To the design office

We build machine-tending cells for small workshops and want a small six-axis industrial arm of our own, standing on our steel stands. We expect to build 400 a year. Aim for a works cost of 8,000 euros without the control cabinet, with tooling spread over three years.

It carries 6 kg, centred up to 80 mm beyond the tool face and 60 mm to the side. Allow for 3 g in quick moves, so 180 N at that point. Reach is 877 mm from the base axis to the wrist centre. The base should turn 150 degrees each way, the three main axes should reach 250 degrees a second, and the tool should return within 0.05 mm. If the control fails, the base swing must meet a mechanical stop.

Two fitters lift the arm onto its stand, so 50 kg is the limit. The forearm works through a round loading hatch of 200 mm and must be able to roll in it.

The stand's top is 230 mm square, with four M10 holes on a 160 mm square and two 8 mm dowels at (-92, 66) and (92, -66) from its middle. The rear may overhang. Tools fit ISO 9409-1-31.5-4-M5. The cabinet supplies 220 V drives through a size 16B connector. Two 4 mm air lines at 6 bar and the tool's signals must arrive at the forearm, with no line hanging outside between base and forearm.

The air holds oil mist and grinding dust; nobody hoses the arm down. It must keep its zero when switched off, and routine upkeep must not mean taking it off its stand.

We have milling, turning, sheet metal, welding and paint in house, and regular suppliers for forgings, castings of every kind, extrusions, plastic and rubber mouldings, gears, composites, plating, heat treatment and electronics.

# The design

**What the load asks of each joint**

I start with the arm stretched out level. The load's centre then lies 415 + 427 + 85 + 80 = 1,007 mm from the shoulder axis J2, so 6 kg asks 6 x 9.81 x 1.007 = 59 N m. I estimate that the links add 85, which makes 144 N m at rest. At 3 g the arm also speeds up at 20 rad/s², which asks less of the links than of the load, as they lie nearer the axis. I estimate their inertia at 5.5 kg m², so J2 needs 180 x 1.007 + 85 + 5.5 x 20 = 376. The elbow J3 sees about 56 and 168 N m. With the wrist bent, the load is √(165² + 60²) = 176 mm from J5; 180 N there gives 32 N m, and the wrist itself brings it to about 33. J6 only holds the side offset: 180 x 0.06 = 11 N m.

Returning within 0.05 mm rules out ordinary spur gearboxes with their backlash. I take bought strain-wave reducers with built-in crossed-roller bearings, and servo motors with brakes and absolute encoders. With 0.75 for the efficiency of reducer and belt, each joint gets the lesser of motor and reducer:

- J1: 750 W, 100:1, 178 N m rated and 433 peak.
- J2: 750 W, 100:1, 178 and 433.
- J3: 400 W, 80:1, 76 and 178.
- J4: 150 W, 80:1, 28 and 74.
- J5: 100 W, 80:1, 19 and 51.
- J6: 80 W, 50:1, 9 and 23.

At 3 g and full stretch J2 has 57 N m in hand. For J1 I estimate 12 kg m² with the arm stretched and loaded, to which rotor and pulleys add 3 through an 80:1 reducer. To put 180 N on the 6 kg at 1.04 m, J1 would then need 15 x 30 / 1.04 = 433 N m, and the motor's peak of 3 x 2.39 x 80 x 0.75 = 430 falls just short. So J1 has a 100:1 reducer, which comes in the same housing. Rotor and pulleys now count as 4.7 kg m², and the motor gives 537 N m for 16.7 x 30 / 1.04 = 482, of which 346 pass through the reducer. At 4,800 rpm the base still turns at 288 degrees a second.

**Keeping the lines inside and the forearm in the hatch**

A motor on the base axis would be the simplest J1 drive, but it would block the only straight way up for the cables. I use a hollow reducer, with the motor upright 75 mm behind it and a 1:1 toothed belt between them. An acetal sleeve of 29 mm bore carries the harness through. J4 gets the same layout with a 16.5 mm sleeve. Its loom is gripped by two rubber bushes with 220 mm free between them, so 185 degrees of roll twists it by 0.84 degrees per millimetre and does nothing else to it.

The hatch decides J5. A 90 mm motor directly behind its reducer would start 58 mm from the forearm's middle and end at 148, well outside the 100 mm radius. With the motor lying across the forearm, 120 mm behind the joint, and a belt under the cover, the forearm ends 74.7 mm from its middle. Its corners turn within 2 x √(74.7² + 47.5²) = 177 mm. J3 follows the same reasoning: a direct motor would reach about 190 mm sideways, while the belt drive stays under a cover that ends at 103. Its motor sits 200 mm nearer the shoulder, which also takes 1.6 x 9.81 x 0.2 = 3 N m off J2.

J6 could be driven from the forearm through bevel gears, but these bring back backlash. A short motor in the wrist drives it directly. The J2 motor likewise lies inside the arm's hub, with its encoder reaching out through the hollow journal.

J2, J3 and J5 each have the reducer on one side and a ball bearing on the other. The bearing's outer ring has play in its seat and is bedded in retaining compound, so the reducer alone locates the link. J4 has only its reducer's bearing. The payload tilts that with 180 x 0.52 = 94 N m and the links with about 50 more, against a rating of 187.

**Links for 400 arms a year**

Milling the upper arm from solid would start with a block of 553 x 160 x 145 mm, or 35 kg of aluminium. Die casting would need eight tools for 400 shots a year each. The cost aim points to sand casting in A356, heat treated, with cheap patterns. Walls are mostly 5 to 7 mm, drafts a little over one degree, and most machined faces carry 2.5 mm of stock. Only seats, joint faces and a few pockets and slots are milled.

Covers are injection moulded in ABS with 2.5 mm walls. Arm and forearm are symmetrical, so one mould makes both arm covers and another both forearm covers. Motor plates, panels and brackets are laser-cut steel. Pulleys, caps and trunnions are turned from 6061. The two pulleys of the J3 stage are one part, as are those of J5. Each has one flange, and they face opposite ways to guide the belt between them.

Against mist and dust, every cover and panel lies on foam squeezed by about a third, with feet or shims setting the gap. A lip seal in the base's rim runs on a stainless plate under the turret. On J3 and J5, a shaft seal between the two input bearings keeps the reducer's grease off the belt.

**Stopping a swing that the control has lost**

A rigid stop would pass the whole blow into the castings. I clamp a steel block in a T-slot of the base's deck instead, and a dog on the turret meets its rubber pads at 171 degrees. Two M8 at 20 kN each, on two faces with a friction of 0.15, hold 12 kN. At 79.5 mm radius that is 950 N m, 1.8 times the 537 that the motor can push with. A runaway doesn't keep to 4,800 rpm. At the motor's limit of 6,000 the base turns at 360 degrees a second, brings about 330 J and drags the block: 330 / 950 is 20 degrees, or 46 if the motor still pushes. The guarded space must allow for this. At a friction of 0.1 the pushing motor would drag the block 67 degrees one way, to the slot's end, and the other way into the opening where its nut goes in. J2 has rubber buffers, but the energy they can take is still to be worked out; the other four axes rely on the controller.

**Putting it together and looking after it**

The J1 reducer goes in from above, its motor from below, and its belt through the rear window. Turret, upper arm, shoulder support, elbow, forearm and wrist follow, each drive built on the bench first. The harness is threaded as the links go on. J2, J3, J4 and J6 have flying leads with plugs under the covers, as their sockets lie too deep to reach.

Belts are tensioned by sliding the motor plates in slots. Two lithium cells behind a side panel hold the encoder counts; each has its own fuse and diode, so one can be changed while the other works. Leads to the panels lie in loops, so a panel can be held off with its plugs mated.

**Check against the brief**

- Payload: met at rest at every joint; J2 uses 81% of its rating. At 3 g and full stretch, on estimated links: met by J2, which needs 376 N m and has 433, by J1, whose motor gives 537 N m for 482 and whose reducer passes 346 of its 433, and by J4, J5 and J6, with about 33 of 74, 33 of 51 and 11 of 23. Not yet shown for J3: 168 of 178 is too close for an estimate, so the links' mass and inertia must be taken from the model before release.
- Reach: met, 35 + 415 + 427 = 877 mm.
- Base swing: met, 170 degrees each way.
- Speed: met by the drives, with 288, 288 and 360 degrees a second. This keeps the reducer inputs of the three main axes to the 4,800 rpm I expect for grease. The supplier must confirm that limit; at 250, the inputs of J1 and J2 turn at 4,170.
- Return within 0.05 mm: to be tested. There are no encoders on the outputs. At full stretch it means 11 arc seconds at J2, which the reducer's supplier must confirm.
- Mechanical stop: to be tested. It holds the drive's peak by calculation, but overruns in a full-speed runaway. The friction needs a trial; below 0.13 the screws must clamp harder. You must still say whether your guards allow 217 degrees.
- Mass: not shown yet. I estimate 45 kg of the 50 allowed; add up parts and harness, and weigh the first arm.
- Hatch: met, 177 mm. The air outlets stand 52 mm from the roll axis, so tool hoses must turn within the remaining 48.
- Stand: met. The foot is 202 mm square, with the holes and dowels as given.
- Tool face, 220 V supply, connector and inside lines: met. The air couplings are rated for 10 bar.
- Mist and dust: to be tested.
- Zero and upkeep: met for belt tension and cells, which last 2 x 2,400 / 0.6 = 8,000 hours switched off. Changing the J1 belt past the harness needs a trial: the encoder plugs lie behind the motor, and must move if no hand reaches them. The J1 motor comes out downward, so the arm must be lifted, and the J2 drive needs the upper arm off. I count both as repairs.
- Cost: not costed. Prices for motors, reducers, castings and tooling must be added up against the 8,000 euros before release. Sand castings, shared covers and shared pulleys serve it.

Reducer and motor ratings are catalogue values and must be confirmed before patterns are made.

design.py (build123d, millimetres) builds the pieces and their assembly, and ends with product, the parts list, where each made piece names the folder of its shop programs. Its other words: bodies: what moves as one, the first standing still; joins: how the copies of a body hold; joints: a tree, each at 0 in the pose drawn; couples: gears, screws, belts and cables; cables: drawn only; order: each copy with the way it comes from, and how far; show: about six seconds of the product at work; stands: false if it is held, hung or bolted down; mounted: what a wall, door or bench holds; yearly: how many are made in a year; spec: the ratings, loads, sizes and flows of such a product; drives: what moves each axis; tools: tool points with their payload; tolerances: datums, sizes and fits that matter, by piece. Part 1 of 4:

FILE: design.py
"""Six-axis industrial arm: 6 kg payload, 877 mm to the wrist centre."""

import math
from collections import defaultdict, namedtuple
from functools import cache

from build123d import *


X, Y, Z = Vector(1, 0, 0), Vector(0, 1, 0), Vector(0, 0, 1)

# ---------------------------------------------------------------- axes and pose
# Each link has a frame of its own: -x is forward, y runs along J2, J3 and J5. Belts lie at +y, cables at -y.
J2_X, J2_Z = -35, 375
ARM_LENGTH, ELBOW_OFFSET, FORE_LENGTH = 415, 40, 425
FLANGE_OUT = 85  # the tool's boss stands 6 clear of the fixed screw heads round it
ARM_LEAN, FORE_RAISE, WRIST_DROP = 29, 39, 4
J2_FORWARD, J2_BACK = 110, 100  # from upright; two degrees further the arm lies flat on its buffers, 4 clear of the lid
J3_DOWN, J3_UP = 147, 120  # from straight; so far the forearm clears the upper arm at every roll of J4
J1_RANGE, J4_RANGE, J5_RANGE, J6_RANGE = 170, 185, 120, 350
PAYLOAD_KG, LOAD_OUT, LOAD_OFF = 6, 80, 60  # the load's centre, beyond the flange and off its axis

# ---------------------------------------------------------------- trade sizes
DRAFT = 0.02  # a little over one degree
STOCK = 2.5  # on machined faces of castings
LEAD_IN = 0.5
DOWEL_POSITION = 0.02  # the zone in which the axis of a dowel hole lies
COARSE = {3: 0.5, 4: 0.7, 5: 0.8, 6: 1, 8: 1.25, 10: 1.5}
PITCH = {**COARSE, 10: 1}  # of tapped holes; the M10 ports are fine
CLEAR = {3: 3.4, 4: 4.5, 5: 5.5, 6: 6.6, 8: 9, 10: 11}
WASHERS = {3: (7, 0.5), 4: (9, 0.8), 5: (10, 1)}
COVER_WALL = 2.5
GASKET_T, GASKET_GAP = 1, 0.7  # foam, free and squeezed; a foot under each screw sets the gap
FOOT_D = {3: 5.4, 4: 6.5}
PLATE_T, SLOT_TRAVEL = 5, 3  # motor plates
SHEET_T = 2

# ---------------------------------------------------------------- bought units
# Servo motors. torque: rated N m, with three times that at the peak and 6000 rpm at most; holds: N m of the brake.
# Geared up, each brake stays under its reducer's peak: J1 to J6 have 320, 320, 120, 38, 26 and 16 N m.
Motor = namedtuple("Motor", "watts torque holds frame corner flange_t stator brake_d brake encoder_d encoder pilot pcd screw shaft_d shaft grams")
M750 = Motor(750, 2.39, 3.2, 80, 104, 8, 58, 62, 25, 50, 28, 70, 90, 5, 19, 26, (1500, 620, 560, 120))
M400 = Motor(400, 1.27, 1.5, 60, 80, 7, 62, 52, 24, 40, 26, 50, 70, 4, 14, 30, (860, 310, 330, 90))
M100 = Motor(100, 0.32, 0.32, 40, 53, 5, 48, 35, 20, 33, 22, 30, 46, 3, 8, 29, (290, 80, 130, 50))
M150 = M100._replace(watts=150, torque=0.48, holds=0.48, stator=60, brake=24, shaft=25, grams=(380, 105, 150, 50))
# The motors of J2 and J6 are the short builds that are sold for robot joints; that of J6 gives up torque with its stack
M80 = M100._replace(watts=80, torque=0.25, stator=42, brake=17, encoder=16, shaft=20, grams=(260, 70, 110, 30))

# Strain-wave units, measured from the input face. tip: where the input shaft ends; seal: O-ring bore and cord.
# Sizes 32 and 25 are housed cup units, 138 x 57 and 107 x 46. Sizes 20 and 17 are short-cup units, 70 x 29.7 and 62 x 26.5, with that type's lower ratings.
Gear = namedtuple("Gear", "size ratio rated peak flange_d flange_t body_d body out_d length cup hole tip pcd count start screw out_pcd out_count out_screw seal grams")
G32 = Gear(32, 100, 178, 433, 138, 12, 113, 52, 82, 57, 42, 20, 18, 125, 12, 0, 6, 55, 8, 10, (100, 2), (1900, 700, 600))
G25 = Gear(25, 80, 82, 178, 107, 10, 86, 41, 64, 46, 33, 16, 19, 96, 10, 18, 5, 42, 8, 8, (75, 2), (880, 370, 280))
G20 = Gear(20, 80, 24, 51, 70, 17, 58, 22, 52, 29.7, 21, 14, 16, 64, 12, 15, 3, 34, 8, 6, (55, 1.5), (250, 200, 200))
G17_BARREL = Gear(17, 50, 11, 23, 62, 24, 62, 24, 44, 26.5, 15, 10, 10, 56, 8, 0, 3, 30, 3, 4, (47, 1.5), (270, 130, 65))
EFFICIENCY = 0.75  # of reducer and belt together
# Sealed hat units with a hollow input shaft, for J1 and J4. shaft, tip: how far it reaches behind and beyond the input face; race: depth, start and end of the
# crossed rollers; cam: radius and end of the wave generator. The bearing of size 20 is rated 187 N m; forearm and payload tilt it with 145 at 3 g.
Hollow = namedtuple("Hollow", "size ratio rated peak flange_d flange_t pilot spigot length pcd count out_pcd out_count screw thread shaft_d bore shaft tip race cam seal grams")
H32 = Hollow(32, 100, 178, 433, 142, 26, 115, 6, 38, 132, 12, 100, 16, 5, 12, 45, 36, 37, 30, (3, 10, 22), (41, 20), (120, 2), (1750, 1750, 750))
H20 = Hollow(20, 80, 34, 74, 90, 18, 75, 5, 25, 84, 12, 62, 16, 3, 7, 30, 21, 21.5, 30, (1.5, 7, 15), (25.5, 14), (77, 1), (520, 600, 260))

BEARINGS = {"688": (8, 16, 5), "6902": (15, 28, 7), "6808": (40, 52, 7), "6910": (50, 72, 12), "6820": (100, 125, 13)}
# Interference of journal (k5) and seat (M7), at the middle of the tolerance. A negative one is play: that ring slides into place with no force on
# its balls and is bedded in retaining compound, which sets when the reducer has located the link. The milled seats of J2 have the most play.
GRIPS = {"688": (0.004, 0.008), "6902": (0.004, 0.01), "6808": (0.008, -0.03), "6910": (0.008, -0.03), "6820": (-0.06, -0.1)}
JOURNALS = {name: BEARINGS[name][0] + journal for name, (journal, _) in GRIPS.items()}
SEATS = {name: BEARINGS[name][1] - seat for name, (_, seat) in GRIPS.items()}
SEAT_DEPTHS = {name: width + 0.5 for name, (_, _, width) in BEARINGS.items()}  # a support bearing finds its own depth, so that the reducer alone locates the link

# ---------------------------------------------------------------- belt stages
Tooth = namedtuple("Tooth", "pitch line groove_r depth flank tip belt_t")  # HTD grooves: a round bottom, flared flanks and rounded tips
HTD5, HTD3 = Tooth(5, 0.57, 1.6, 2.2, 8, 0.48, 1.6), Tooth(3, 0.38, 0.95, 1.25, 10, 0.3, 1.2)
Pulley = namedtuple("Pulley", "tooth teeth width flange_d flange_t bore screw screw_length belt")
P40_MOTOR = Pulley(HTD5, 40, 18, 68, 1, M750.shaft_d, 4, 16, 15)
P40_HOLLOW = P40_MOTOR._replace(bore=H32.shaft_d, screw_length=5)
P36 = Pulley(HTD5, 36, 13.5, 61, 1.5, M400.shaft_d, 4, 12, 9)
P30 = Pulley(HTD3, 30, 8.5, 31, 1, M100.shaft_d, 3, 6, 6)
P44_MOTOR = Pulley(HTD3, 44, 8.5, 45, 1, M150.shaft_d, 3, 12, 6)
P44_HOLLOW = P44_MOTOR._replace(bore=H20.shaft_d, screw_length=3)
J1_CENTRES, J3_CENTRES, J4_CENTRES, J5_CENTRES = 75, 200, 51, 120
FLAT = 0.5  # depth of the flats that drive the small wave generators
# Parallel keys by shaft, DIN 6885; depth: of the shaft's keyway, which is open at its end
Key = namedtuple("Key", "width height depth length")
KEYS = {8: Key(3, 3, 1.8, 6), 14: Key(5, 5, 3, 12), 19: Key(6, 6, 3.5, 14), H20.shaft_d: Key(3, 3, 1.8, 6), H32.shaft_d: Key(5, 3, 1.9, 14)}
KEY_SET_BACK, KEY_HEADROOM = 1, 0.2

# ---------------------------------------------------------------- base
FOOT_HALF, FOOT_T, FOOT_R, ANCHOR, ANCHOR_SEAT = 101, 16, 18, 80, (22, 1)
FOOT_RELIEF = 112, 2  # width and depth; the foot stands on a pad at each corner
COLUMN_R, COLUMN_WALL, BASE_TOP = 99, 7, 203
BOX_REAR, BOX_HALF, BOX_BOTTOM, BOX_TOP = 128, 68, 8, 186
DECK_Z, DECK_T, WELL_R = 172, 24, 88.5
THIN_DECK_X, THIN_DECK_T = 40, 12  # behind this the deck is thinner, over the J1 motor's pulley
J1_SEAL, SEAL_PLATE_R, SEAL_PLATE_T = (184, 5), 95, 1.5  # a lip seal in the base's rim (seat, depth) runs on a stainless plate under the turret
# The hard stop of J1: at 171 degrees a dog in the turret's rear skirt meets the pads of a block that is clamped in a blind T-slot of the deck.
# Two M8 at 27 N m (20 kN each) on two oiled faces (0.15) hold it to 12 kN or 950 N m, 1.8 times the motor's push of 537. A runaway drags it along the slot:
# the 330 J of rotor and stretched, loaded arm at the motor's 6000 rpm are spent in 20 degrees, or in 46 with the motor still pushing. Dog and blade then carry
# 470 and 380 MPa of their 1100. With the dog lifted out, its hatch lets the block be reset, renewed or moved to any limit down to 110 degrees,
# and a second one be put in
STOP_R, STOP_SPREAD, STOP_WEDGE, STOP_W = 79.5, 11, 3.4, 14  # degrees from the middle to each screw, and to each flank of blade and dog
STOP_FOOT_T, STOP_BOSS_H, STOP_H, STOP_BOSS, STOP_PAD, STOP_NUT_T = 10, 18, 30, 15, (11, 3), 8
T_THROAT, T_HEAD, T_LIP, T_DEPTH, T_SLOT_ENDS = 10, 17, 7, 16, (102, 265)  # the nut goes in at the second end
DOG_X, DOG_R, DOG_BODY, DOG_EARS, DOG_SEAT, DOG_EAR_T, DOG_CAP = 79, 9, 15.5, 27, 219, 6, (230.5, 5)
POST_ANGLES, POST, HARNESS_PLATE_T = (150, 210), (8, 70), 3  # under the deck
EARTH_PAD, EARTH_PAD_H, EARTH_PITCH = (-73, -59, 30), 2, 16  # milled bright under the deck, with a screw for each lead
BUSH_D, BUSH_LENGTH = 35, 8  # rubber bushes that grip the harness
LEDGE_Z, LEDGE_T, LEDGE_PAD, LEDGE_SET_BACK = 133, 12, (52, 94, 38, 53), 1.5  # the J1 motor plate hangs on two milled pads
WINDOW_HALF, WINDOW_Z = 51, (28, 166)
RECESS_HALF, RECESS_CORNER, RECESS_DEPTH = 97, 52, 6  # for the bottom plate and its gasket
HATCH_X, HATCH_Z, HATCH, HATCH_T = 98, 80, (36, 68), 3  # service opening on the far side
PANEL_T, PANEL_HALF, PANEL_Z = 4, 63, (13, 179)  # connector plate
PANEL_GASKET_T, PANEL_GAP, SHIM_D = 1.5, 1, {3: 6, 4: 8}  # foam under each steel plate and lid; a shim under each screw sets the gap
PLUG_Y, PLUG_Z, PLUG_SCREWS, PLUG_CUTOUT = 28, 99, (32, 103), (35, 82)  # size 16B housing
AIR_PORTS, TOOL_PORT = [(-43, 146), (-21, 146)], (-36, 105)
BOARD_X, BOARD_SIZE, BOARD_HOLES, BOARD_T, STANDOFF = -42, (60, 92), (50, 82), 1.6, 6
# Middles of the board's plugs: the trunk from the connector, six encoders, two cells
TRUNK_PLUG, ENCODER_PLUGS, CELL_PLUGS = (-20, 0), [(8, 10 * k - 25) for k in range(6)], [(2, 39), (14, 39)]

# ---------------------------------------------------------------- turret and shoulder
TURRET_Z, TURRET_HALF, TURRET_ROOF, TURRET_WALL = 206, 67, 283, 7
SKIRT_R, SKIRT_TOP = 96, 237
HUB_R, FLANK_R, FLANK_Z = 72.5, 200, 290
CHEEK_IN, CHEEK_OUT = 65, 88
SHOULDER_BOTTOM = TURRET_Z + 1  # support and covers end clear of the seal plate
SHOULDER_COVER_H, SHOULDER_COVER_LOW, SHOULDER_STEP = 18.5, 9.5, (303, 320)
TURRET_FLOOR, TURRET_MOUTH = 222, 112
CHEEK_BOSS_D, CHEEK_BOSS_TOP = 122, 93  # under the far cover, for the output of J2
SUPPORT_WALL, SUPPORT_FLOOR, SUPPORT_RIM = 7, 9, 9
SCREW_RING, SCREW_RING_TOP = (43, 55), 225  # a milled ring on the floor, for the heads of the J1 screws and the earth lug
LID_HALF, ROOF_EDGE = 63, 64  # the roof is milled flat this far toward the cheek
# A buffer hangs on the wall by its leg. Its head lies on the roof and slopes as the arm does when they meet: length, height at the wall, degrees
BUFFER_W, BUFFER_LEG, BUFFER_Y, BUFFER_SCREWS, BUFFER_SCREW_DROP = 34, (10, 20), 44, 16, 12
FRONT_HEAD, REAR_HEAD = (18, 7, 16), (24, 9, 6)
BUFFER_SLEEVE = 6, 9.5  # the screws clamp through these
SLEEVE_D, SLEEVE_BORE, SLEEVE_END, SLEEVE_FLANGE, SLEEVE_PCD = 34, 29, 129, (54, 4), 45

# ---------------------------------------------------------------- upper arm
HUB_HALF, ARM_WALL = 63, 6
# The neck's sections: height, half depth, half width, corner radius
NECK_ROWS = [(0, 72, 61.5, 6), (35, 70.5, 60, 7), (75, 66, 55.5, 9), (120, 60.5, 52.5, 10), (170, 56, 52.5, 10), (220, 56, 55, 9), (285, 60, 57, 7)]
FORK_LOW_R, FORK_TOP_R, FORK_IN, FORK_OUT, CROTCH = 52, 65, 58, 80, 272
FORK_FLOOR, FORK_RIM, ARM_COVER_H = 67, 9.5, 22
FORK_BLEND = 6, 8, 52  # from the fork's lower ends into the neck, fading out to the front and rear: radius, drop of its centre, foot
J2_SEAT, J2_LEDGE, J2_ADAPTER_T, J2_JOURNAL_BORE = 20, 11, 8, 92
J3_MOTOR_Z = ARM_LENGTH - J3_CENTRES

# ---------------------------------------------------------------- elbow
ELBOW_HALF, ELBOW_R, ELBOW_WALL = 56, 64, 5
ELBOW_FRONT, ELBOW_REAR, ELBOW_TOP = -76, 73, 89
ELBOW_NOSE, ELBOW_NOSE_R = -80, 49
ELBOW_PADS, ELBOW_PAD_TOP, ELBOW_PAD_Y = (-58, 36), 93, 41
ELBOW_COVER_TOP, ELBOW_COVER_H, ELBOW_COVER_KNEE = 78, 28, 38
BULKHEAD, BULKHEAD_T, BULKHEAD_WINDOW = 55, 8, (-47, 22, -56, 70, 17)  # the J4 motor and belt go in by the window
J4_DECK_T, J4_BELT_TILT, J4_LEDGE_T, J4_BOSS_D = 8, 7, 7, 10  # the J4 reducer sits in the nose, and its motor's plate on three bosses of a ledge
J3_BOSS = 104, 72, 6.5  # round the J3 reducer: diameter, face, height of the cone
# The wrist's loom runs straight along J4, through a sleeve in the hollow reducer, between two bushes 230 apart. It only twists there
J4_SLEEVE_D, J4_SLEEVE_BORE, J4_SLEEVE_PILOT, J4_SLEEVE_END = 19.5, 16.5, (35, 3), -34
LOOM_BUSH_D, LOOM_HOLDER_SCREWS = 20, [(33, -10), (33, 10)]

# ---------------------------------------------------------------- forearm
NECK_REAR, NECK_REAR_R, NECK_FLANGE, FORE_REAR = -81.5, 45.5, -165, -178
NECK_SEAT, NECK_WALL = -84, 10  # on the output of J4
FORE_HALF_H, FORE_NOSE_R, FORE_TAPER = 47.5, 44, -300
FORE_IN, FORE_FLOOR, FORE_OUT, FORE_RIM, FORE_COVER_H = 33.5, 39, 54, 8.5, 20
FORE_BELT_FLOOR = 41  # the cheek that carries the J5 drive is the thicker
FORE_CROTCH, FORE_WALL = -381, 5.5
SCOOP_R, SCOOP_ANGLE = 33, J5_RANGE + 2  # room for the wrist's nose at the ends of its swing
PAD_X, PAD_HALF, PAD_TOP = (-238, -194), 28, 51
NOSE_LUG = 4, 12, 47  # on the tip of the far cheek: how far it stands out, height, end
J5_MOTOR_X = J5_CENTRES - FORE_LENGTH

# ---------------------------------------------------------------- wrist and flange
WRIST_R, WRIST_HALF, WRIST_FACE, WRIST_WALL, WRIST_NOSE_D = 40, 32, 44, 4.3, 63
J6_ADAPTER_T, J6_SPIGOT = 8, (50, 2)
# Milled for the J6 motor: its pocket (side, corner, end), the channel for its leads (depth, width, end), the room for its encoder (diameter, end)
WRIST_POCKET, LEAD_CHANNEL, ENCODER_ROOM, POCKET_STOCK = (44, 8.5, 18), (24.5, 18, -10), (31, 33.8), 1.5
GUIDE_SPIGOT, GUIDE_FLANGE, GUIDE_TUBE, GUIDE_END = (46, 1.5), (51.5, 1), (21.5, 18), 46  # leads J6's cables through J5
# ISO 9409-1-31.5-4-M5
TOOL_D, TOOL_T, TOOL_SUNK, TOOL_RECESS, TOOL_PCD, TOOL_PIN = 40, 10, 3.5, (20, 6), 31.5, 5

# ---------------------------------------------------------------- zeroing
# With the covers off, a pin passes through a reamed hole in one link into a hole in the next: at J1 facing forward, J2 upright, J3 square and
# J5 straight. J4 has a notch on each side of its gap, centred so far outside the rim, and J6 a notch in the wrist's nose that the tool's pin hole is set to.
J1_ZERO, J2_ZERO, J3_ZERO, J4_ZERO, J5_ZERO, J6_ZERO = (0, 80), (0, -67), (28, -46), 0.5, (0, 30.5), 45

# ---------------------------------------------------------------- frames
FLOOR = Location()
ARM = Pos(J2_X, 0, J2_Z) * Rot(0, ARM_LEAN, 0)
ELBOW = ARM * Pos(0, 0, ARM_LENGTH) * Rot(0, FORE_RAISE - ARM_LEAN, 0)
FORE = ELBOW * Pos(0, 0, ELBOW_OFFSET)
WRIST = FORE * Pos(-FORE_LENGTH, 0, 0) * Rot(0, -WRIST_DROP, 0)

# Input faces of the reducers (z toward the output) and flanges of the motors (z along the shaft), each in its link
J1_GEAR = Plane((0, 0, DECK_Z), X, Z)
J2_GEAR = Plane((0, J2_SEAT + J2_ADAPTER_T, 0), Z, Y)
J3_GEAR = Plane((0, FORK_FLOOR + G25.flange_t, ARM_LENGTH), -Z, -Y)
J4_GEAR = Plane((NECK_SEAT + H20.length, 0, ELBOW_OFFSET), -Z - Y * math.tan(math.radians(J4_BELT_TILT)), -X)
J5_GEAR = Plane((-FORE_LENGTH, FORE_BELT_FLOOR + G20.flange_t, 0), X, -Y)
J6_GEAR = Plane((-WRIST_FACE - J6_ADAPTER_T, 0, 0), Z, -X)
J1_MOTOR = Plane((J1_CENTRES, 0, LEDGE_Z - PLATE_T), -X, Z)
J2_MOTOR = Plane((0, J2_SEAT, 0), Z, Y)
J3_MOTOR = Plane((0, FORK_FLOOR, J3_MOTOR_Z), -Z, Y)
J4_MOTOR = Plane(J4_GEAR.from_local_coords((J4_CENTRES, 0, P44_MOTOR.width - LEAD_IN - H20.shaft - M150.shaft)), Z, -X)
J5_MOTOR = Plane((J5_MOTOR_X, FORE_BELT_FLOOR, 0), X, Y)
J6_MOTOR = Plane((J6_SPIGOT[1] - WRIST_FACE, 0, 0), -Y, -X)
# Output faces, in the links that they are bolted to
J1_OUT = J1_GEAR.offset(H32.length)
J2_OUT = Plane((J2_X, J2_GEAR.origin.Y + G32.length, J2_Z), X, Y)
J3_OUT = Plane((0, J3_GEAR.origin.Y - G25.length, 0), X, -Y)
J4_OUT = Plane((NECK_SEAT, 0, 0), -Y, -X)
J5_OUT = Plane((0, J5_GEAR.origin.Y - G20.length, 0), X, -Y)
TOOL = Plane((TOOL_T - FLANGE_OUT, 0, 0), Z, -X)
# Trunnions: the seat of the flange, z toward the bearing
J3_TRUNNION_AT = Plane((0, -FORK_FLOOR, ARM_LENGTH), X, Y)
J5_TRUNNION_AT = Plane((-FORE_LENGTH, -FORE_FLOOR, 0), Z, Y)

# Slots of the motor plates, about the motor's axis
J1_SLOTS = [(x, y) for x in (-11, 15) for y in (-46, 46)]
J3_SLOTS = [(x, y) for x in (-38, -10) for y in (-37, 37)]
J4_SLOTS = [(-29, 15), (-29, -15), (-12, -26.5)]
J5_SLOTS = [(x, y) for x in (-13, 13) for y in (-29, 29)]

Trunnion = namedtuple("Trunnion", "bearing flange_d flange_t pilot cheek shoulder bore pcd count screw")
J3_TRUNNION = Trunnion("6910", 96, 5, 74, FORK_FLOOR - FORK_IN, FORK_FLOOR - ELBOW_HALF, 42, 85, 6, 4)
J5_TRUNNION = Trunnion("6808", 68, 4, 54, FORE_FLOOR - FORE_IN, FORE_FLOOR - WRIST_HALF, 23, 61, 4, 3)
# Cap and shaft of a belt-driven reducer, with a lip seal (outside, width) between its two bearings
Input = namedtuple("Input", "gear pulley bearing seal cap_t boss_d collar_d screw")
J3_INPUT = Input(G25, P36, "6902", (23, 3), 6, 36, 18, 5)
WRIST_INPUT = Input(G20, P30, "688", (12, 3), 3, 22, 10, 3)
CAP_SPIGOT, COLLAR_T = 2, 1
JOURNAL_RELIEF = 0.8, 0.1  # width and depth of the grinding wheel's run-out at the collar


# ================================================================ drawing aids
def outline(circles, inset=0.0, least=1.0):
    """A face bounded by arcs on circles (x, y, r), taken counter-clockwise, and the tangents between them. A negative r is a hollow."""
    normals = []
    for (x0, y0, r0), (x1, y1, r1) in zip(circles, circles[1:] + circles[:1]):
        turn = math.atan2(y1 - y0, x1 - x0) - math.acos((r0 - r1) / math.hypot(x1 - x0, y1 - y0))
        normals.append(Vector(math.cos(turn), math.sin(turn)))
    arcs = []
    for (x, y, r), before, after in zip(circles, normals[-1:] + normals, normals):
        centre, radius = Vector(x, y), r - inset
        if r * radius <= 0 or abs(radius) < least:
            kept = math.copysign(least, r)
            centre, radius = centre + (before + after) * ((radius - kept) / (1 + before.dot(after))), kept
        start, end = math.atan2(before.Y, before.X), math.atan2(after.Y, after.X)
        middle = start + ((end - start) % math.tau if r > 0 else -((start - end) % math.tau)) / 2
        arcs.append([centre + way * radius for way in (before, Vector(math.cos(middle), math.sin(middle)), after)])
    edges = []
    for arc, following in zip(arcs, arcs[1:] + arcs[:1]):
        edges += [Edge.make_three_point_arc(*arc), Edge.make_line(arc[2], following[0])]
    return Face(Wire(edges))


def rect(x0, x1, y0, y1, r):
    return [(x0 + r, y0 + r, r), (x1 - r, y0 + r, r), (x1 - r, y1 - r, r), (x0 + r, y1 - r, r)]


def centred(width, height, r, x=0, y=0):
    return rect(x - width / 2, x + width / 2, y - height / 2, y + height / 2, r)


def side(y):
    """The plane of side outlines (x, z) at y."""
    return Plane.XZ.offset(-y)


def lofted(plane, *levels):
    """A ruled solid through (height, circles, inset) levels on a plane."""
    return Solid.make_loft([plane.offset(h) * outline(circles, inset).outer_wire() for h, circles, inset in levels], ruled=True)


def prism(circles, plane, low, high, inset=0.0):
    return Solid.extrude(plane.offset(low) * outline(circles, inset), plane.z_dir * (high - low))


def across(circles, y0, y1, inset=0.0):
    """A side outline drawn straight from y0 to y1."""
    return prism(circles, Plane.XZ, -max(y0, y1), -min(y0, y1), inset)


def drafted(circles, y0, y1, true_at, inset=0.0):
    """A side outline drawn from y0 to y1, with draft from the parting at y = 0. It has its own size at y = true_at."""
    levels = (y0, 0, y1) if y0 < 0 < y1 else (y0, y1)
    return lofted(Plane.XZ, *[(-y, circles, inset + (abs(y) - true_at) * DRAFT) for y in levels])


def half_section(profile, plane=Plane.XY):
    """The face of (radius, height) points that is revolved about the plane's z."""
    return Face(Wire.make_polygon([plane.from_local_coords((r, 0, z)) for r, z in profile]))


def turned(profile, plane=Plane.XY):
    return Solid.revolve(half_section(profile, plane), 360, Axis(plane.origin, plane.z_dir))


def rod(d, plane, low, high):
    return Solid.make_cylinder(d / 2, high - low, plane.offset(low))


def block(x0, x1, y0, y1, z0, z1):
    return Solid.make_box(abs(x1 - x0), abs(y1 - y0), abs(z1 - z0), Plane((min(x0, x1), min(y0, y1), min(z0, z1))))


def broken(profile, size=LEAD_IN):
    """A counter-clockwise (radius, height) profile with its outside corners chamfered."""
    out = []
    for a, b, c in zip(profile[-1:] + profile, profile, profile[1:] + profile[:1]):
        back, on = Vector(a) - Vector(b), Vector(c) - Vector(b)
        cut = min(size, 0.3 * back.length, 0.3 * on.length)
        if b[0] > 0 and on.normalized().cross(back.normalized()).Z > 0.99:
            out += [(round(p.X, 3), round(p.Y, 3)) for p in (Vector(b) + way.normalized() * cut for way in (back, on))]
        else:
            out.append(b)
    return out


def rim_edges(shape, way):
    """The outline of the flat face that lies furthest that way."""
    return max((f for f in shape.faces() if f.normal_at().dot(way) > 0.99999), key=lambda f: f.center().dot(way)).outer_wire().edges()


def soften(shape, radius, *ways):
    return shape.fillet(radius, [edge for way in ways for edge in rim_edges(shape, way)])


def polar(r, angle, x=0, y=0):
    return x + r * math.cos(math.radians(angle)), y + r * math.sin(math.radians(angle))


def spots(plane, points, z=0):
    return [plane.from_local_coords((x, y, z)) for x, y, *_ in points]


def ring(plane, pcd, count, z=0, start=0):
    return spots(plane, [polar(pcd / 2, start + 360 * k / count) for k in range(count)], z)


# A row of holes. kind: "drill", "ream", "tap", "seat" (a fitting bore with a lead-in) or "relief" (flat-bottomed).
# points lie on the finished face, out is that face's normal, above is the metal that stands over it, cored the cast hole.
Holes = namedtuple("Holes", "name kind d depth points out through above cored", defaults=(False, 0, 0))


def hole_profile(row):
    r, depth = row.d / 2, row.depth
    if row.kind == "seat":
        return [(0, row.above), *([(r + LEAD_IN, row.above)] if row.above else []), (r + LEAD_IN, 0), (r, -LEAD_IN), (r, -depth), (0, -depth)]
    if row.through or row.kind == "relief":
        return [(0, row.above), (r, row.above), (r, -depth - row.through), (0, -depth - row.through)]
    core, spare = {"tap": (r - PITCH.get(row.d, 0) / 2, 2 * PITCH.get(row.d, 0)), "ream": (r - 0.1, 1), "drill": (r, 0)}[row.kind]
    return [(0, row.above), (r, row.above), (r, -depth), *([(core, -depth), (core, -depth - spare)] if spare else []), (0, -depth - spare - 0.6 * core)]


def drill(*rows):
    """Cuts rows of holes into the part being built: the large bores one by one, the small holes together."""
    small = []
    for row in rows:
        tools = [turned(hole_profile(row), Plane(point, z_dir=row.out)) for point in row.points]
        if row.kind in ("seat", "relief"):
            add(tools, mode=Mode.SUBTRACT)
        else:
            small += tools
    if small:
        add(small, mode=Mode.SUBTRACT)


def table(*rows):
    return {row.name: row for row in rows}


def face_off(way, level):
    """Machines the part being built flat, square to way, through the coordinate level on that axis."""
    split(bisect_by=Plane(Vector(*[abs(c) * level for c in way]), z_dir=way), keep=Keep.BOTTOM)


# ================================================================ base
FOOT = centred(2 * FOOT_HALF, 2 * FOOT_HALF, FOOT_R)
RECESS = [(a * (RECESS_HALF - 10) if wide else a * (RECESS_CORNER - 4), b * (RECESS_CORNER - 4) if wide else b * (RECESS_HALF - 10), 10)
          for a, b, wide in [(1, -1, 1), (1, 1, 1), (1, 1, 0), (-1, 1, 0), (-1, 1, 1), (-1, -1, 1), (-1, -1, 0), (1, -1, 0)]]
ANCHORS = [(a * ANCHOR, b * ANCHOR) for a in (-1, 1) for b in (-1, 1)]
BOTTOM_SCREWS = [(a * 50, b * 84) for a in (-1, 1) for b in (-1, 1)] + [(-84, -50), (-84, 50)]
REAR = Plane((BOX_REAR, 0, 0), Y, X)
PANEL_SCREWS = [(y, z) for y in (-57.5, 57.5) for z in (20, PLUG_Z, 172)]
HATCH_AT = Plane((HATCH_X, BOX_HALF - (HATCH_Z - BOX_BOTTOM) * DRAFT, HATCH_Z), -X, Y + Z * DRAFT)
HATCH_SCREWS = [(x, y) for x in (-7, 13) for y in (-42, 42)]
POST_PLACES, BASE_EARTHS = [polar(H32.pcd / 2, angle) for angle in POST_ANGLES], [(-H32.pcd / 2, s * EARTH_PITCH / 2) for s in (1, -1)]
EARTH_Z = DECK_Z - DECK_T - EARTH_PAD_H
STOP_SCREWS = [polar(STOP_R, s * STOP_SPREAD) for s in (-1, 1)]
NUT_ENTRY = Plane(J1_GEAR.offset(-T_DEPTH).origin, polar(1, T_SLOT_ENDS[1] + STOP_SPREAD), Z)
MOTOR_WAY = rect(40, 93, -54, 54, 8)  # in the foot
J1_SCREWS = ring(J1_GEAR, H32.pcd, H32.count, start=180 / H32.count)
BASE_HOLES = table(
    Holes("well", "relief", 2 * WELL_R, BASE_TOP - DECK_Z - STOCK - 4, [Z * BASE_TOP], Z, cored=2 * (WELL_R - STOCK)),
    Holes("reducer seat", "relief", 2 * WELL_R, 0, [J1_GEAR.origin], Z, above=STOCK + 4, cored=H32.pilot - 2 * STOCK),
    Holes("seal seat", "seat", *J1_SEAL, [Z * BASE_TOP], Z, cored=2 * WELL_R),
    Holes("reducer pilot", "seat", H32.pilot, THIN_DECK_T + 0.5, [J1_GEAR.origin], Z, cored=H32.pilot - 2 * STOCK),
    Holes("reducer threads", "tap", H32.screw, THIN_DECK_T, [p for p in J1_SCREWS if p.X < THIN_DECK_X], Z),
    Holes("rear reducer threads", "tap", H32.screw, THIN_DECK_T, [p for p in J1_SCREWS if p.X > THIN_DECK_X], Z, True),
    Holes("post threads", "tap", 5, 10, spots(J1_GEAR, POST_PLACES, -DECK_T), -Z),
    Holes("earth threads", "tap", 4, 10, spots(Plane.XY, BASE_EARTHS, EARTH_Z), -Z),
    Holes("J1 zero hole", "ream", 5, 6, spots(J1_GEAR, [J1_ZERO]), Z),
    Holes("anchor holes", "drill", CLEAR[10], FOOT_T, spots(Plane.XY, ANCHORS), -Z, True),
    Holes("dowel holes", "ream", 8, 8, spots(Plane.XY, [(-92, 66), (92, -66)]), -Z),
    Holes("bottom plate threads", "tap", 4, 6.5, spots(Plane.XY, BOTTOM_SCREWS, RECESS_DEPTH), -Z),
    Holes("connector plate threads", "tap", 4, 8.5, spots(REAR, PANEL_SCREWS), X),
    Holes("motor plate threads", "tap", 5, LEDGE_T, spots(J1_MOTOR, J1_SLOTS, PLATE_T), -Z, True),
    Holes("service panel threads", "tap", 3, 8, spots(HATCH_AT, HATCH_SCREWS), HATCH_AT.z_dir, True))


def bow(half):
    """An outline so far to each side of the stop's circle, with round ends about the block's two screws."""
    return [(*STOP_SCREWS[0], half), (20, 0, STOP_R + half - 20), (*STOP_SCREWS[1], half), (0, 0, half + 0.2 - STOP_R)]


NUT_POCKET = bow(T_HEAD / 2 + 0.3)


def t_slot():
    """What the T-slot's cutters sweep along the stop's circle."""
    half = [(T_HEAD / 2, -T_DEPTH), (T_HEAD / 2, -T_LIP), (T_THROAT / 2, -T_LIP), (T_THROAT / 2, 0)]
    start = Plane(J1_GEAR.origin, polar(1, T_SLOT_ENDS[0]), Z)
    with BuildPart() as slot:
        revolve(half_section([(STOP_R + s * r, z) for s in (1, -1) for r, z in half[::s]], start), Axis.Z, T_SLOT_ENDS[1] - T_SLOT_ENDS[0])
        add(turned([(0, -T_DEPTH), *half, (0, 0)], Plane(start.from_local_coords((STOP_R, 0, 0)), start.x_dir, Z)))
        extrude(NUT_ENTRY * outline(NUT_POCKET), T_DEPTH, dir=Z)
    return slot.part


def column_r(z):
    return COLUMN_R - (z - BOX_BOTTOM) * DRAFT


@cache
def base_skin():
    """Foot, column and connector box as cast, parted at the underside of the box."""
    top, cove, (seat_d, sunk) = BASE_TOP + STOCK, 4, ANCHOR_SEAT
    foot = lofted(Plane.XY, *[(z, FOOT, abs(z - BOX_BOTTOM) * DRAFT) for z in (-STOCK, BOX_BOTTOM, FOOT_T)])
    box, rise = rect(0, BOX_REAR + 20, -BOX_HALF, BOX_HALF, 10), (BOX_TOP - BOX_BOTTOM) * DRAFT
    with BuildPart() as skin:
        add(turned([(0, FOOT_T - 4), (column_r(FOOT_T) + cove, FOOT_T - 4), (column_r(FOOT_T) + cove, FOOT_T), (column_r(FOOT_T + cove), FOOT_T + cove), (column_r(top), top), (0, top)]))
        add(lofted(Plane.XY, (0, FOOT, 0.6), (top + 1, FOOT, 0.6 + top * DRAFT / 4)), mode=Mode.INTERSECT)
        add(soften(foot, 3, Z))
        add(soften(lofted(Plane.XY, (BOX_BOTTOM, box, 0), (BOX_TOP, box, rise)), 7, Z))
        split(bisect_by=Plane((BOX_REAR + STOCK + rise - 0.3, 0, BOX_BOTTOM), z_dir=X + Z * DRAFT), keep=Keep.BOTTOM)
        add([turned([(0, -sunk), (seat_d / 2, -sunk), (seat_d / 2 + 1, cove), (0, cove)], Plane((x, y, FOOT_T))) for x, y in ANCHORS], mode=Mode.SUBTRACT)
        fillet([edge for edge in skin.edges() for x, y, z in [edge.center()] if abs(math.hypot(x, y) - column_r(z)) < 0.1 and FOOT_T + 2 * cove < z < BOX_TOP + 1], cove)
    return skin.part


def base_pads(machined=False):
    """The pads of the two ledges and of the earth screws as they are cast, or what the mill takes off them."""
    (x0, x1, y0, y1), (front, rear, width) = LEDGE_PAD, EARTH_PAD
    return [*[block(x0, x1, s * y0, s * y1, LEDGE_Z - STOCK, LEDGE_Z if machined else LEDGE_Z + LEDGE_T) for s in (-1, 1)],
            block(front, rear, -width / 2, width / 2, EARTH_Z - STOCK, EARTH_Z if machined else DECK_Z)]


@cache
def base_room():
    """The hollow of the base, with the deck, the two ledges and the pads left standing in it."""
    under, half, bore, well = DECK_Z - THIN_DECK_T, BOX_HALF - 6.5, H32.pilot / 2 - STOCK, WELL_R - STOCK
    box, low = rect(30, BOX_REAR - 11, -half, half, 12), DECK_Z - DECK_T
    thick = turned([(bore, low), (well, low), (COLUMN_R, low + well - COLUMN_R), (COLUMN_R, DECK_Z), (bore, DECK_Z)])
    with BuildPart() as room:
        add(soften(lofted(Plane.XY, (BOX_BOTTOM + 7, box, 0), (BOX_TOP - 6, box, 3.3)), 3, Z, -Z))
        add(rod(2 * column_r(under) - 1, Plane.XY, under, BASE_TOP), mode=Mode.SUBTRACT)
        add(turned([(0, -STOCK - 1), (column_r(0) - COLUMN_WALL, -STOCK - 1), (column_r(under) - COLUMN_WALL, under - 4), (column_r(under) - COLUMN_WALL - 4, under),
                    (bore, under), (bore, DECK_Z + STOCK), (well - 4, DECK_Z + STOCK), (well, DECK_Z + STOCK + 4), (well, BASE_TOP + STOCK + 1), (0, BASE_TOP + STOCK + 1)]))
        add(thick.split(Plane.YZ.offset(THIN_DECK_X), Keep.BOTTOM), mode=Mode.SUBTRACT)
        add(prism(MOTOR_WAY, Plane.XY, -STOCK - 1, 20))
        add([block(LEDGE_PAD[0], BOX_REAR, s * LEDGE_PAD[2], s * 80, LEDGE_Z + LEDGE_SET_BACK, LEDGE_Z + LEDGE_T) for s in (-1, 1)], mode=Mode.SUBTRACT)
        add(base_pads(), mode=Mode.SUBTRACT)
        add(prism(rect(-WINDOW_HALF, WINDOW_HALF, *WINDOW_Z, 8), REAR, -16, 7))
        add(prism(centred(*HATCH, 4), HATCH_AT, -14, 1))
    return room.part


def make_base():
    with BuildPart() as part:
        add(base_skin())
        add(base_room(), mode=Mode.SUBTRACT)
        face_off(-Z, 0)
        face_off(Z, BASE_TOP)
        face_off(X, BOX_REAR)
        extrude(outline(RECESS), RECESS_DEPTH, dir=Z, mode=Mode.SUBTRACT)
        add([Rot(0, 0, turn) * block(-BOX_REAR, BOX_REAR, -FOOT_RELIEF[0] / 2, FOOT_RELIEF[0] / 2, 0, FOOT_RELIEF[1]) for turn in (0, 90)], mode=Mode.SUBTRACT)
        add(base_pads(machined=True), mode=Mode.SUBTRACT)
        drill(*BASE_HOLES.values())
        add(t_slot(), mode=Mode.SUBTRACT)
    return part.part


# ================================================================ turret and shoulder support
def shoulder(bottom=SHOULDER_BOTTOM, corner=7):
    """Side outline of the turret: a circle about J2 that runs into the flat front and, by a long arc, into the flat rear."""
    return [(corner - TURRET_HALF, bottom + corner, corner), (TURRET_HALF - corner, bottom + corner, corner), (TURRET_HALF - FLANK_R, FLANK_Z - 2, FLANK_R),
            (J2_X, J2_Z, HUB_R), (-TURRET_HALF - 30, FLANK_Z - 2, -30)]


def turret_wall(way, y, z):
    """The drafted front (-1) or rear (1) wall of the turret at y and z."""
    return Plane((way * (TURRET_HALF + (CHEEK_OUT - abs(y)) * DRAFT), y, z), Vector(-math.copysign(DRAFT, y), way, 0), Vector(way, math.copysign(DRAFT, y), 0))


J2_AXIS = Plane((J2_X, 0, J2_Z), X, Y)
# Cover screws: x, z, and the direction in which the notch opens
SHOULDER_SCREWS = [(J2_X, J2_Z + HUB_R - 4.5, 90), (4.5 - TURRET_HALF, 280, 180), (4.5 - TURRET_HALF, 240, 180), (TURRET_HALF - 4.5, 240, 0)]
SUPPORT_SCREWS = [(x, z) for x in (-50, 50) for z in (221, 249, 274)]
SUPPORT_DOWELS, SUPPORT_JACKS = [(-58, 262), (58, 262)], [(-44, 262), (44, 262)]
CABLE_WINDOW = rect(-36, 36, 226, 274, 10)
BUFFER_SEATS = [turret_wall(way, s * BUFFER_Y, TURRET_ROOF) for way, s in ((-1, -1), (-1, 1), (1, -1))]
BUFFER_HOLES = [(s * BUFFER_SCREWS / 2, -BUFFER_SCREW_DROP) for s in (-1, 1)]
LID_SCREWS = [(x, y) for y in (-57, 56) for x in (-32, 32)]
SEAL_PLATE_SCREWS = [polar(STOP_R, angle) for angle in (45, 135, 180, 225, 315)]
DOG_HATCH, DOG_POCKET = [[(DOG_X, -half, DOG_R), (DOG_X, half, DOG_R)] for half in (DOG_BODY, DOG_EARS)]
DOG_SCREWS = [(DOG_X, s * (DOG_EARS + 3)) for s in (-1, 1)]
EARTH_ANGLE = 90 - 180 / H32.out_count  # between two of the J1 screws
TURRET_EARTH, RING_T = polar(H32.out_pcd / 2, EARTH_ANGLE), SCREW_RING_TOP - J1_OUT.origin.Z
BRIDGE_SCREWS = [polar(60, 180 + s * 9, J2_X, J2_Z) for s in (-1, 1)]
TURRET_HOLES = table(
    Holes("J1 pilot", "seat", H32.pilot, J1_OUT.origin.Z - TURRET_Z, [Vector(0, 0, TURRET_Z)], -Z, cored=28),
    Holes("sleeve bore", "seat", SLEEVE_D + 0.2, TURRET_FLOOR - J1_OUT.origin.Z + 0.5, [J1_OUT.origin], -Z, cored=28),
    Holes("J1 output holes", "drill", CLEAR[5], RING_T, ring(J1_OUT, H32.out_pcd, H32.out_count), -Z, True),
    Holes("earth thread", "tap", 4, RING_T, spots(J1_OUT, [TURRET_EARTH]), -Z, True),
    Holes("J1 zero hole", "ream", 5, 11, spots(Plane.XY, [J1_ZERO], TURRET_Z), -Z, True),
    Holes("dog threads", "tap", 5, DOG_SEAT - TURRET_Z, spots(Plane.XY, DOG_SCREWS, TURRET_Z), -Z, True),
    Holes("seal plate threads", "tap", 3, 6, spots(Plane.XY, SEAL_PLATE_SCREWS, TURRET_Z), -Z),
    Holes("sleeve threads", "tap", 3, TURRET_FLOOR - J1_OUT.origin.Z, ring(J1_OUT, SLEEVE_PCD, 3, start=90), -Z, True),
    Holes("J2 pilot", "seat", G32.out_d, 3, [J2_OUT.offset(-3).origin], -Y),
    Holes("J2 output holes", "drill", CLEAR[G32.out_screw], CHEEK_BOSS_TOP - J2_OUT.origin.Y, ring(J2_AXIS, G32.out_pcd, G32.out_count, CHEEK_BOSS_TOP), Y, True),
    Holes("cover centre thread", "tap", 4, CHEEK_BOSS_TOP - J2_OUT.origin.Y, [J2_AXIS.offset(CHEEK_BOSS_TOP).origin], Y, True),
    Holes("cover threads", "tap", 3, 8, spots(side(CHEEK_OUT), SHOULDER_SCREWS), Y),
    Holes("support threads", "tap", 6, 15, spots(side(-CHEEK_IN), SUPPORT_SCREWS), -Y),
    Holes("support dowels", "ream", 6, 5, spots(side(-CHEEK_IN), SUPPORT_DOWELS), -Y),
    Holes("lid threads, near", "tap", 3, TURRET_WALL, spots(Plane.XY, LID_SCREWS[:2], TURRET_ROOF), Z),
    Holes("lid threads, far", "tap", 3, TURRET_WALL, spots(Plane.XY, LID_SCREWS[2:], TURRET_ROOF), Z, True),
    *[Holes(f"buffer {k + 1} threads", "tap", 4, 7, spots(seat, BUFFER_HOLES), seat.z_dir) for k, seat in enumerate(BUFFER_SEATS)])


@cache
def turret_skin():
    """The turret as cast, before the room for the arm's hub is taken out."""
    near, far, low = -CHEEK_IN - STOCK, CHEEK_OUT + STOCK, TURRET_Z - 20
    skirt = turned([(0, low), (SKIRT_R, low), (SKIRT_R, SKIRT_TOP - 2), (0, SKIRT_TOP + 16)])
    with BuildPart() as skin:
        add(skirt.fillet(8, skirt.edges().filter_by(GeomType.CIRCLE).sort_by(Axis.Z)[-1:]))
        add(drafted(shoulder(low), near, far, CHEEK_OUT))
        add(drafted(rect(-150, 150, TURRET_Z - STOCK, 500, 5), near, far, CHEEK_OUT), mode=Mode.INTERSECT)
        add(turned([(0, CHEEK_OUT), (CHEEK_BOSS_D / 2 + STOCK, CHEEK_OUT), (CHEEK_BOSS_D / 2 + STOCK - 0.5, CHEEK_BOSS_TOP + STOCK), (0, CHEEK_BOSS_TOP + STOCK)], J2_AXIS))
    return skin.part


@cache
def turret_gap():
    return prism(rect(-CHEEK_OUT, CHEEK_IN, TURRET_ROOF + STOCK, 470, 3), Plane.YZ, -130, 90)

def screw_ring(low, high):
    inner, outer = SCREW_RING
    return turned([(inner, low), (outer, low), (outer, high), (inner, high)])


@cache
def turret_room():
    """The cable room, the pocket for the J2 reducer and the tray under the far cover."""
    half, top = TURRET_HALF - TURRET_WALL, TURRET_ROOF - TURRET_WALL
    tray = [(-46, TURRET_FLOOR + 2, 10), (46, TURRET_FLOOR + 2, 10), (44, 334, 7), (J2_X, J2_Z, -66), (-48, 293, 8)]
    with BuildPart() as room:
        add(soften(across(rect(-half, half, TURRET_FLOOR, top, 4), -CHEEK_IN + 18, CHEEK_IN - 4), 2.5, Y, -Y))
        add(across(rect(-52, 52, TURRET_FLOOR + 3, top - 1, 8), 0, CHEEK_IN + 10))
        add(soften(across(tray, CHEEK_IN + 7, CHEEK_OUT + STOCK + 1), 2.5, -Y))
        add(across(CABLE_WINDOW, -CHEEK_IN - STOCK - 1, 0))
        add(rod(TURRET_MOUTH, Plane.XY, TURRET_FLOOR, TURRET_ROOF + STOCK + 1))
        add([block(s * 40, s * 70, -CHEEK_IN, -CHEEK_IN + 20, TURRET_FLOOR - 1, TURRET_ROOF + 2) for s in (-1, 1)], mode=Mode.SUBTRACT)
        add(screw_ring(TURRET_FLOOR - 1, SCREW_RING_TOP + STOCK), mode=Mode.SUBTRACT)
        add(rod(28, Plane.XY, TURRET_Z - 6, TURRET_FLOOR + 1))
        add(soften(rod(G32.body_d + 5, J2_AXIS, CHEEK_IN - 1, J2_OUT.origin.Y - 3), 2.5, Y))
    return room.part


def make_turret():
    with BuildPart() as part:
        add(turret_skin())
        add(turret_gap(), mode=Mode.SUBTRACT)
        add(turret_room(), mode=Mode.SUBTRACT)
        face_off(-Z, TURRET_Z)
        face_off(-Y, -CHEEK_IN)
        face_off(Y, CHEEK_BOSS_TOP)
        boss = CHEEK_BOSS_D / 2
        add(turned([(boss, CHEEK_OUT), (J2_Z, CHEEK_OUT), (J2_Z, CHEEK_BOSS_TOP), (boss - LEAD_IN, CHEEK_BOSS_TOP), (boss, CHEEK_BOSS_TOP - LEAD_IN)], J2_AXIS), mode=Mode.SUBTRACT)
        add(block(-SKIRT_R, SKIRT_R, -CHEEK_OUT, ROOF_EDGE, TURRET_ROOF, J2_Z), mode=Mode.SUBTRACT)
        extrude(Plane.XY.offset(TURRET_Z) * outline(DOG_HATCH), DOG_SEAT - TURRET_Z, dir=Z, mode=Mode.SUBTRACT)
        extrude(Plane.XY.offset(DOG_SEAT) * outline(DOG_POCKET), TURRET_ROOF - DOG_SEAT, dir=Z, mode=Mode.SUBTRACT)
        add(screw_ring(SCREW_RING_TOP, SCREW_RING_TOP + STOCK), mode=Mode.SUBTRACT)
        drill(*TURRET_HOLES.values())
    return part.part


J2_BEARING_END = CHEEK_IN + BEARINGS["6820"][2]
CLAMP_SPAN, CLAMP_H = 58, 14  # saddles over the harness
CLAMP_SCREWS = [(-CLAMP_SPAN / 2, 0), (CLAMP_SPAN / 2, 0)]
SUPPORT_CLAMP = Plane((0, -CHEEK_IN - SUPPORT_FLOOR, 285), X, -Y)
SUPPORT_HOLES = table(
    Holes("bearing seat", "seat", SEATS["6820"], SEAT_DEPTHS["6820"], [J2_AXIS.offset(-CHEEK_IN).origin], Y, cored=108),
    Holes("dowel holes", "ream", 6, 7, spots(side(-CHEEK_IN), SUPPORT_DOWELS), Y),
    Holes("spot faces", "relief", 12, 0, spots(side(-CHEEK_IN - SUPPORT_WALL), SUPPORT_SCREWS), -Y, above=CHEEK_OUT - CHEEK_IN - SUPPORT_WALL),
    Holes("screw holes", "drill", CLEAR[6], SUPPORT_WALL, spots(side(-CHEEK_IN - SUPPORT_WALL), SUPPORT_SCREWS), -Y, True),
    Holes("jacking threads", "tap", 6, SUPPORT_FLOOR, spots(side(-CHEEK_IN), SUPPORT_JACKS), Y, True),
    Holes("J2 zero hole", "ream", 4, 17, [Vector(J2_X + J2_ZERO[0], -CHEEK_IN, J2_Z + J2_ZERO[1])], Y, True),
    Holes("cover threads", "tap", 3, 7, spots(side(-CHEEK_OUT), SHOULDER_SCREWS), -Y),
    Holes("clamp threads", "tap", 4, SUPPORT_FLOOR, spots(SUPPORT_CLAMP, CLAMP_SCREWS), -Y, True),
    Holes("bridge threads", "tap", 3, 6.5, spots(side(-CHEEK_OUT), BRIDGE_SCREWS), -Y))


@cache
def support_casting():
    """The near cheek of the turret: an open tray with the seat of the J2 support bearing. It draws without a core."""
    near, far, floor, step = CHEEK_IN - STOCK, CHEEK_OUT + STOCK, CHEEK_IN + SUPPORT_FLOOR, J2_BEARING_END + 3
    tray = [(-46, 228, 11), (46, 228, 11), (44, 334, 7), (J2_X, J2_Z, -70), (-48, 290, 8)]

    def pocket(circles, low, high, inset=0):
        return lofted(Plane.XZ, (low, circles, inset + (high - low) * 2 * DRAFT), (high, circles, inset))

    with BuildPart() as part:
        add(drafted(shoulder(), -far, -near, CHEEK_OUT))
        add(soften(pocket(shoulder(TURRET_Z - SEAL_PLATE_T, 13), step, far + 1, SUPPORT_RIM), 2.5, Y), mode=Mode.SUBTRACT)
        add(soften(pocket(tray, floor, step + 3, 0.2), 2.5, Y), mode=Mode.SUBTRACT)
        add(pocket(CABLE_WINDOW, near - 1, floor + 1), mode=Mode.SUBTRACT)
        lug = centred(12, 30, 4, J2_X - 61.5, J2_Z)
        add(lofted(Plane.XZ, (step - 1, lug, 0), (far, lug, 0.4)))
        add(turned([(0, near - 1), (54.4, near - 1), (55.2, step + 1), (0, step + 1)], Plane((J2_X, 0, J2_Z), X, -Y)), mode=Mode.SUBTRACT)
    return part.part


def make_shoulder_support():
    with BuildPart() as part:
        add(support_casting())
        face_off(Y, -CHEEK_IN)
        face_off(-Y, -CHEEK_OUT)
        drill(*SUPPORT_HOLES.values())
    return part.part


# ================================================================ upper arm
FORK = [(0, J3_MOTOR_Z, FORK_LOW_R), (0, ARM_LENGTH, FORK_TOP_R)]
ARM_SCREWS = [(*polar(r - 4.7, angle, 0, z), angle) for z, r, angles in ((ARM_LENGTH, FORK_TOP_R, (0, 90, 180)), (J3_MOTOR_Z, FORK_LOW_R, (180, 270, 0))) for angle in angles]
HUB_AXIS = Plane((0, 0, 0), Z, Y)
J2_JOURNAL_D, J2_COLLAR_D = JOURNALS["6820"], 108
HUB_CORE = 118  # the reducer's seat is cast thick, so that it feeds the ledge below it
ARM_CLAMPS = [Plane((0, -FORK_FLOOR, z), X, -Y) for z in (290, 340)]
FORK_TAPER = math.asin((FORK_TOP_R - FORK_LOW_R) / J3_CENTRES)
FLANK = Vector(-math.cos(FORK_TAPER), 0, -math.sin(FORK_TAPER))  # the way that the fork's front flank looks
FLANK_PLUG = Vector(0, 16 - FORK_OUT, J3_MOTOR_Z) + FLANK * (FORK_LOW_R + 16 * DRAFT) + FLANK.cross(-Y) * 85
NECK_PLUGS, NECK_PLUG_Y = [(-10, 80), (2, 80)], -54.5  # two more accessory threads, on the cable side
ARM_HOLES = table(
    Holes("accessory thread", "tap", 4, 7.5, [FLANK_PLUG], (FLANK - Y * DRAFT).normalized()),
    Holes("J2 reducer seat", "seat", G32.flange_d, HUB_HALF - J2_SEAT, [Vector(0, HUB_HALF, 0)], Y, cored=108),
    Holes("J2 reducer threads", "tap", G32.screw, J2_LEDGE, ring(J2_GEAR, G32.pcd, G32.count, -J2_ADAPTER_T), Y, True),
    Holes("J3 reducer pilot", "seat", G25.body_d, FORK_FLOOR - FORK_IN + 0.5, [J3_GEAR.offset(G25.flange_t).origin], Y, cored=G25.body_d - 2 * STOCK),
    Holes("J3 reducer threads", "tap", G25.screw, FORK_FLOOR - FORK_IN, ring(J3_GEAR, G25.pcd, G25.count, G25.flange_t, G25.start), Y, True),
    Holes("motor plate threads", "tap", 4, 9, spots(J3_MOTOR, J3_SLOTS), Y),
    Holes("far cover threads", "tap", 4, 11, spots(side(FORK_OUT), ARM_SCREWS), Y),
    Holes("trunnion pilot", "seat", J3_TRUNNION.pilot, J3_TRUNNION.cheek + 0.5, [J3_TRUNNION_AT.origin], -Y, cored=J3_TRUNNION.pilot - 2 * STOCK),
    Holes("trunnion threads", "tap", J3_TRUNNION.screw, J3_TRUNNION.cheek, ring(J3_TRUNNION_AT, J3_TRUNNION.pcd, J3_TRUNNION.count), -Y, True),
    Holes("clamp threads", "tap", 4, FORK_FLOOR - FORK_IN, [p for seat in ARM_CLAMPS for p in spots(seat, CLAMP_SCREWS)], -Y, True),
    Holes("plug seats", "relief", 7, 0, spots(side(NECK_PLUG_Y), NECK_PLUGS), -Y, above=2),
    Holes("plug threads", "tap", 3, ARM_WALL, spots(side(NECK_PLUG_Y), NECK_PLUGS), -Y, True),
    Holes("J2 zero hole", "ream", 4, 4, spots(side(-HUB_HALF), [J2_ZERO]), -Y),
    Holes("J3 zero hole", "ream", 4, FORK_FLOOR - FORK_IN, spots(J3_TRUNNION_AT, [(J3_ZERO[0], -J3_ZERO[1])]), -Y, True),
    Holes("near cover threads", "tap", 4, 11, spots(side(-FORK_OUT), ARM_SCREWS), -Y))


def arm_neck(inset=0, first=0):
    """The waisted neck between hub and fork; its front and rear faces are crowned for draft."""
    sections = []
    for z, depth, width, r in NECK_ROWS[first:]:
        x, y = depth - r - (width - r) * 1.5 * DRAFT, width - r
        circles = [(x, -y, r), (depth - 50, 0, 50), (x, y, r), (-x, y, r), (50 - depth, 0, 50), (-x, -y, r)]
        sections.append(Plane.XY.offset(z) * outline(circles, inset, 3).outer_wire())
    return Solid.make_loft(sections)


def fork_blend(way):
    radius, drop, foot = FORK_BLEND
    axis, r = Plane((0, 0, J3_MOTOR_Z - drop), Z, way * Y), FORK_LOW_R - drop + radius
    return rod(2 * r, axis, foot - 2, foot + radius) - Solid.make_torus(r - 0.2, radius, axis.offset(foot + radius))


@cache
def arm_skin():
    """Hub, neck and fork as cast, before the fork's gap is taken out."""
    end, step = -J2_BEARING_END - STOCK, -CHEEK_IN - STOCK
    journal, collar = J2_JOURNAL_D / 2 + STOCK, J2_COLLAR_D / 2  # the journal is cast stepped down from its collar, so that the hub's wall can feed it
    with BuildPart() as skin:
        add(turned([(0, end), (journal - (step - end) * DRAFT, end), (journal, step), (collar + (step + HUB_HALF) * DRAFT, step), (collar, -HUB_HALF),
                    *[(HUB_R + (CHEEK_OUT - abs(y)) * DRAFT, y) for y in (-HUB_HALF, 0, HUB_HALF + STOCK)], (0, HUB_HALF + STOCK)], HUB_AXIS))
        add(arm_neck())
        add(drafted(FORK, -FORK_OUT - STOCK, FORK_OUT + STOCK, FORK_OUT))
        add([fork_blend(way) for way in (-1, 1)])
    return skin.part


def arm_gap(grow=0):
    circles = [(-30, CROTCH - 24, -24), (30, CROTCH - 24, -24), (82, CROTCH - 22, 4), (82, 496, 4), (-82, 496, 4), (-82, CROTCH - 22, 4)]
    return across(circles, -FORK_IN - 2 * grow, FORK_IN + 2 * grow, -grow)


@cache
def arm_room():
    """The hollows of hub and neck, the trays under the covers and the openings between them."""
    end, wall, top = -J2_BEARING_END - STOCK - 1, ARM_WALL - HUB_HALF, FORK_OUT + STOCK + 1
    with BuildPart() as room:
        add(arm_neck(ARM_WALL, 1))
        add(across([(0, J3_MOTOR_Z, FORK_LOW_R - 9), (0, CROTCH, FORK_LOW_R - 6)], -FORK_IN + 1, FORK_IN - 4))
        add(arm_gap(7), mode=Mode.SUBTRACT)
        add(rod(2 * HUB_R + 5, HUB_AXIS, J2_SEAT - J2_LEDGE, HUB_HALF + 5), mode=Mode.SUBTRACT)
        add(turned([(0, end), (J2_JOURNAL_BORE / 2, end), (J2_JOURNAL_BORE / 2, -HUB_HALF), (52, wall), (63, wall), (67.5, wall + 5), (67.5, J2_SEAT - J2_LEDGE - 4), (63, J2_SEAT - J2_LEDGE),
                    (54, J2_SEAT - J2_LEDGE), (54, J2_SEAT + STOCK), (HUB_CORE / 2, J2_SEAT + STOCK), (HUB_CORE / 2, HUB_HALF + STOCK + 1), (0, HUB_HALF + STOCK + 1)],
                   HUB_AXIS))
        add([soften(across(FORK, s * (FORK_FLOOR + STOCK), s * top, FORK_RIM + STOCK), 2.2, -s * Y) for s in (-1, 1)])
        add(across(centred(64, 66, 9, 0, J3_MOTOR_Z), 30, FORK_FLOOR + STOCK + 1))
        add(rod(76, Plane((0, 0, J3_MOTOR_Z), X, -Y), 30, FORK_FLOOR + STOCK + 1))
        add(rod(G25.body_d - 2 * STOCK, J3_GEAR, 5, 25))
        add(rod(J3_TRUNNION.pilot - 2 * STOCK, J3_TRUNNION_AT, -5, 15))
    return room.part


def make_upper_arm():
    with BuildPart() as part:
        add(arm_skin())
        add(arm_gap(), mode=Mode.SUBTRACT)
        add(arm_room(), mode=Mode.SUBTRACT)
        face_off(Y, FORK_OUT)
        face_off(-Y, -FORK_OUT)
        add([across(FORK, s * FORK_FLOOR, s * FORK_OUT, FORK_RIM) for s in (-1, 1)], mode=Mode.SUBTRACT)
        add(rod(2 * HUB_R + 10, HUB_AXIS, HUB_HALF, FORK_OUT), mode=Mode.SUBTRACT)
        journal = J2_JOURNAL_D / 2
        add(turned([(0, -FORK_OUT - 1), (60, -FORK_OUT - 1), (60, -CHEEK_IN), (journal, -CHEEK_IN), (journal, LEAD_IN - J2_BEARING_END), (journal - LEAD_IN, -J2_BEARING_END), (0, -J2_BEARING_END)],
                   HUB_AXIS), mode=Mode.SUBTRACT)
        drill(*ARM_HOLES.values())
    return part.part


# ================================================================ elbow housing
ELBOW_BACK = Plane((ELBOW_REAR, 0, 0), Y, X)
ELBOW_RIM = rect(-ELBOW_HALF, ELBOW_HALF, -ELBOW_R - 0.5, ELBOW_COVER_TOP, 8)
ELBOW_BAY = rect(-50, 50, -59.5, ELBOW_COVER_TOP - 5, 19)
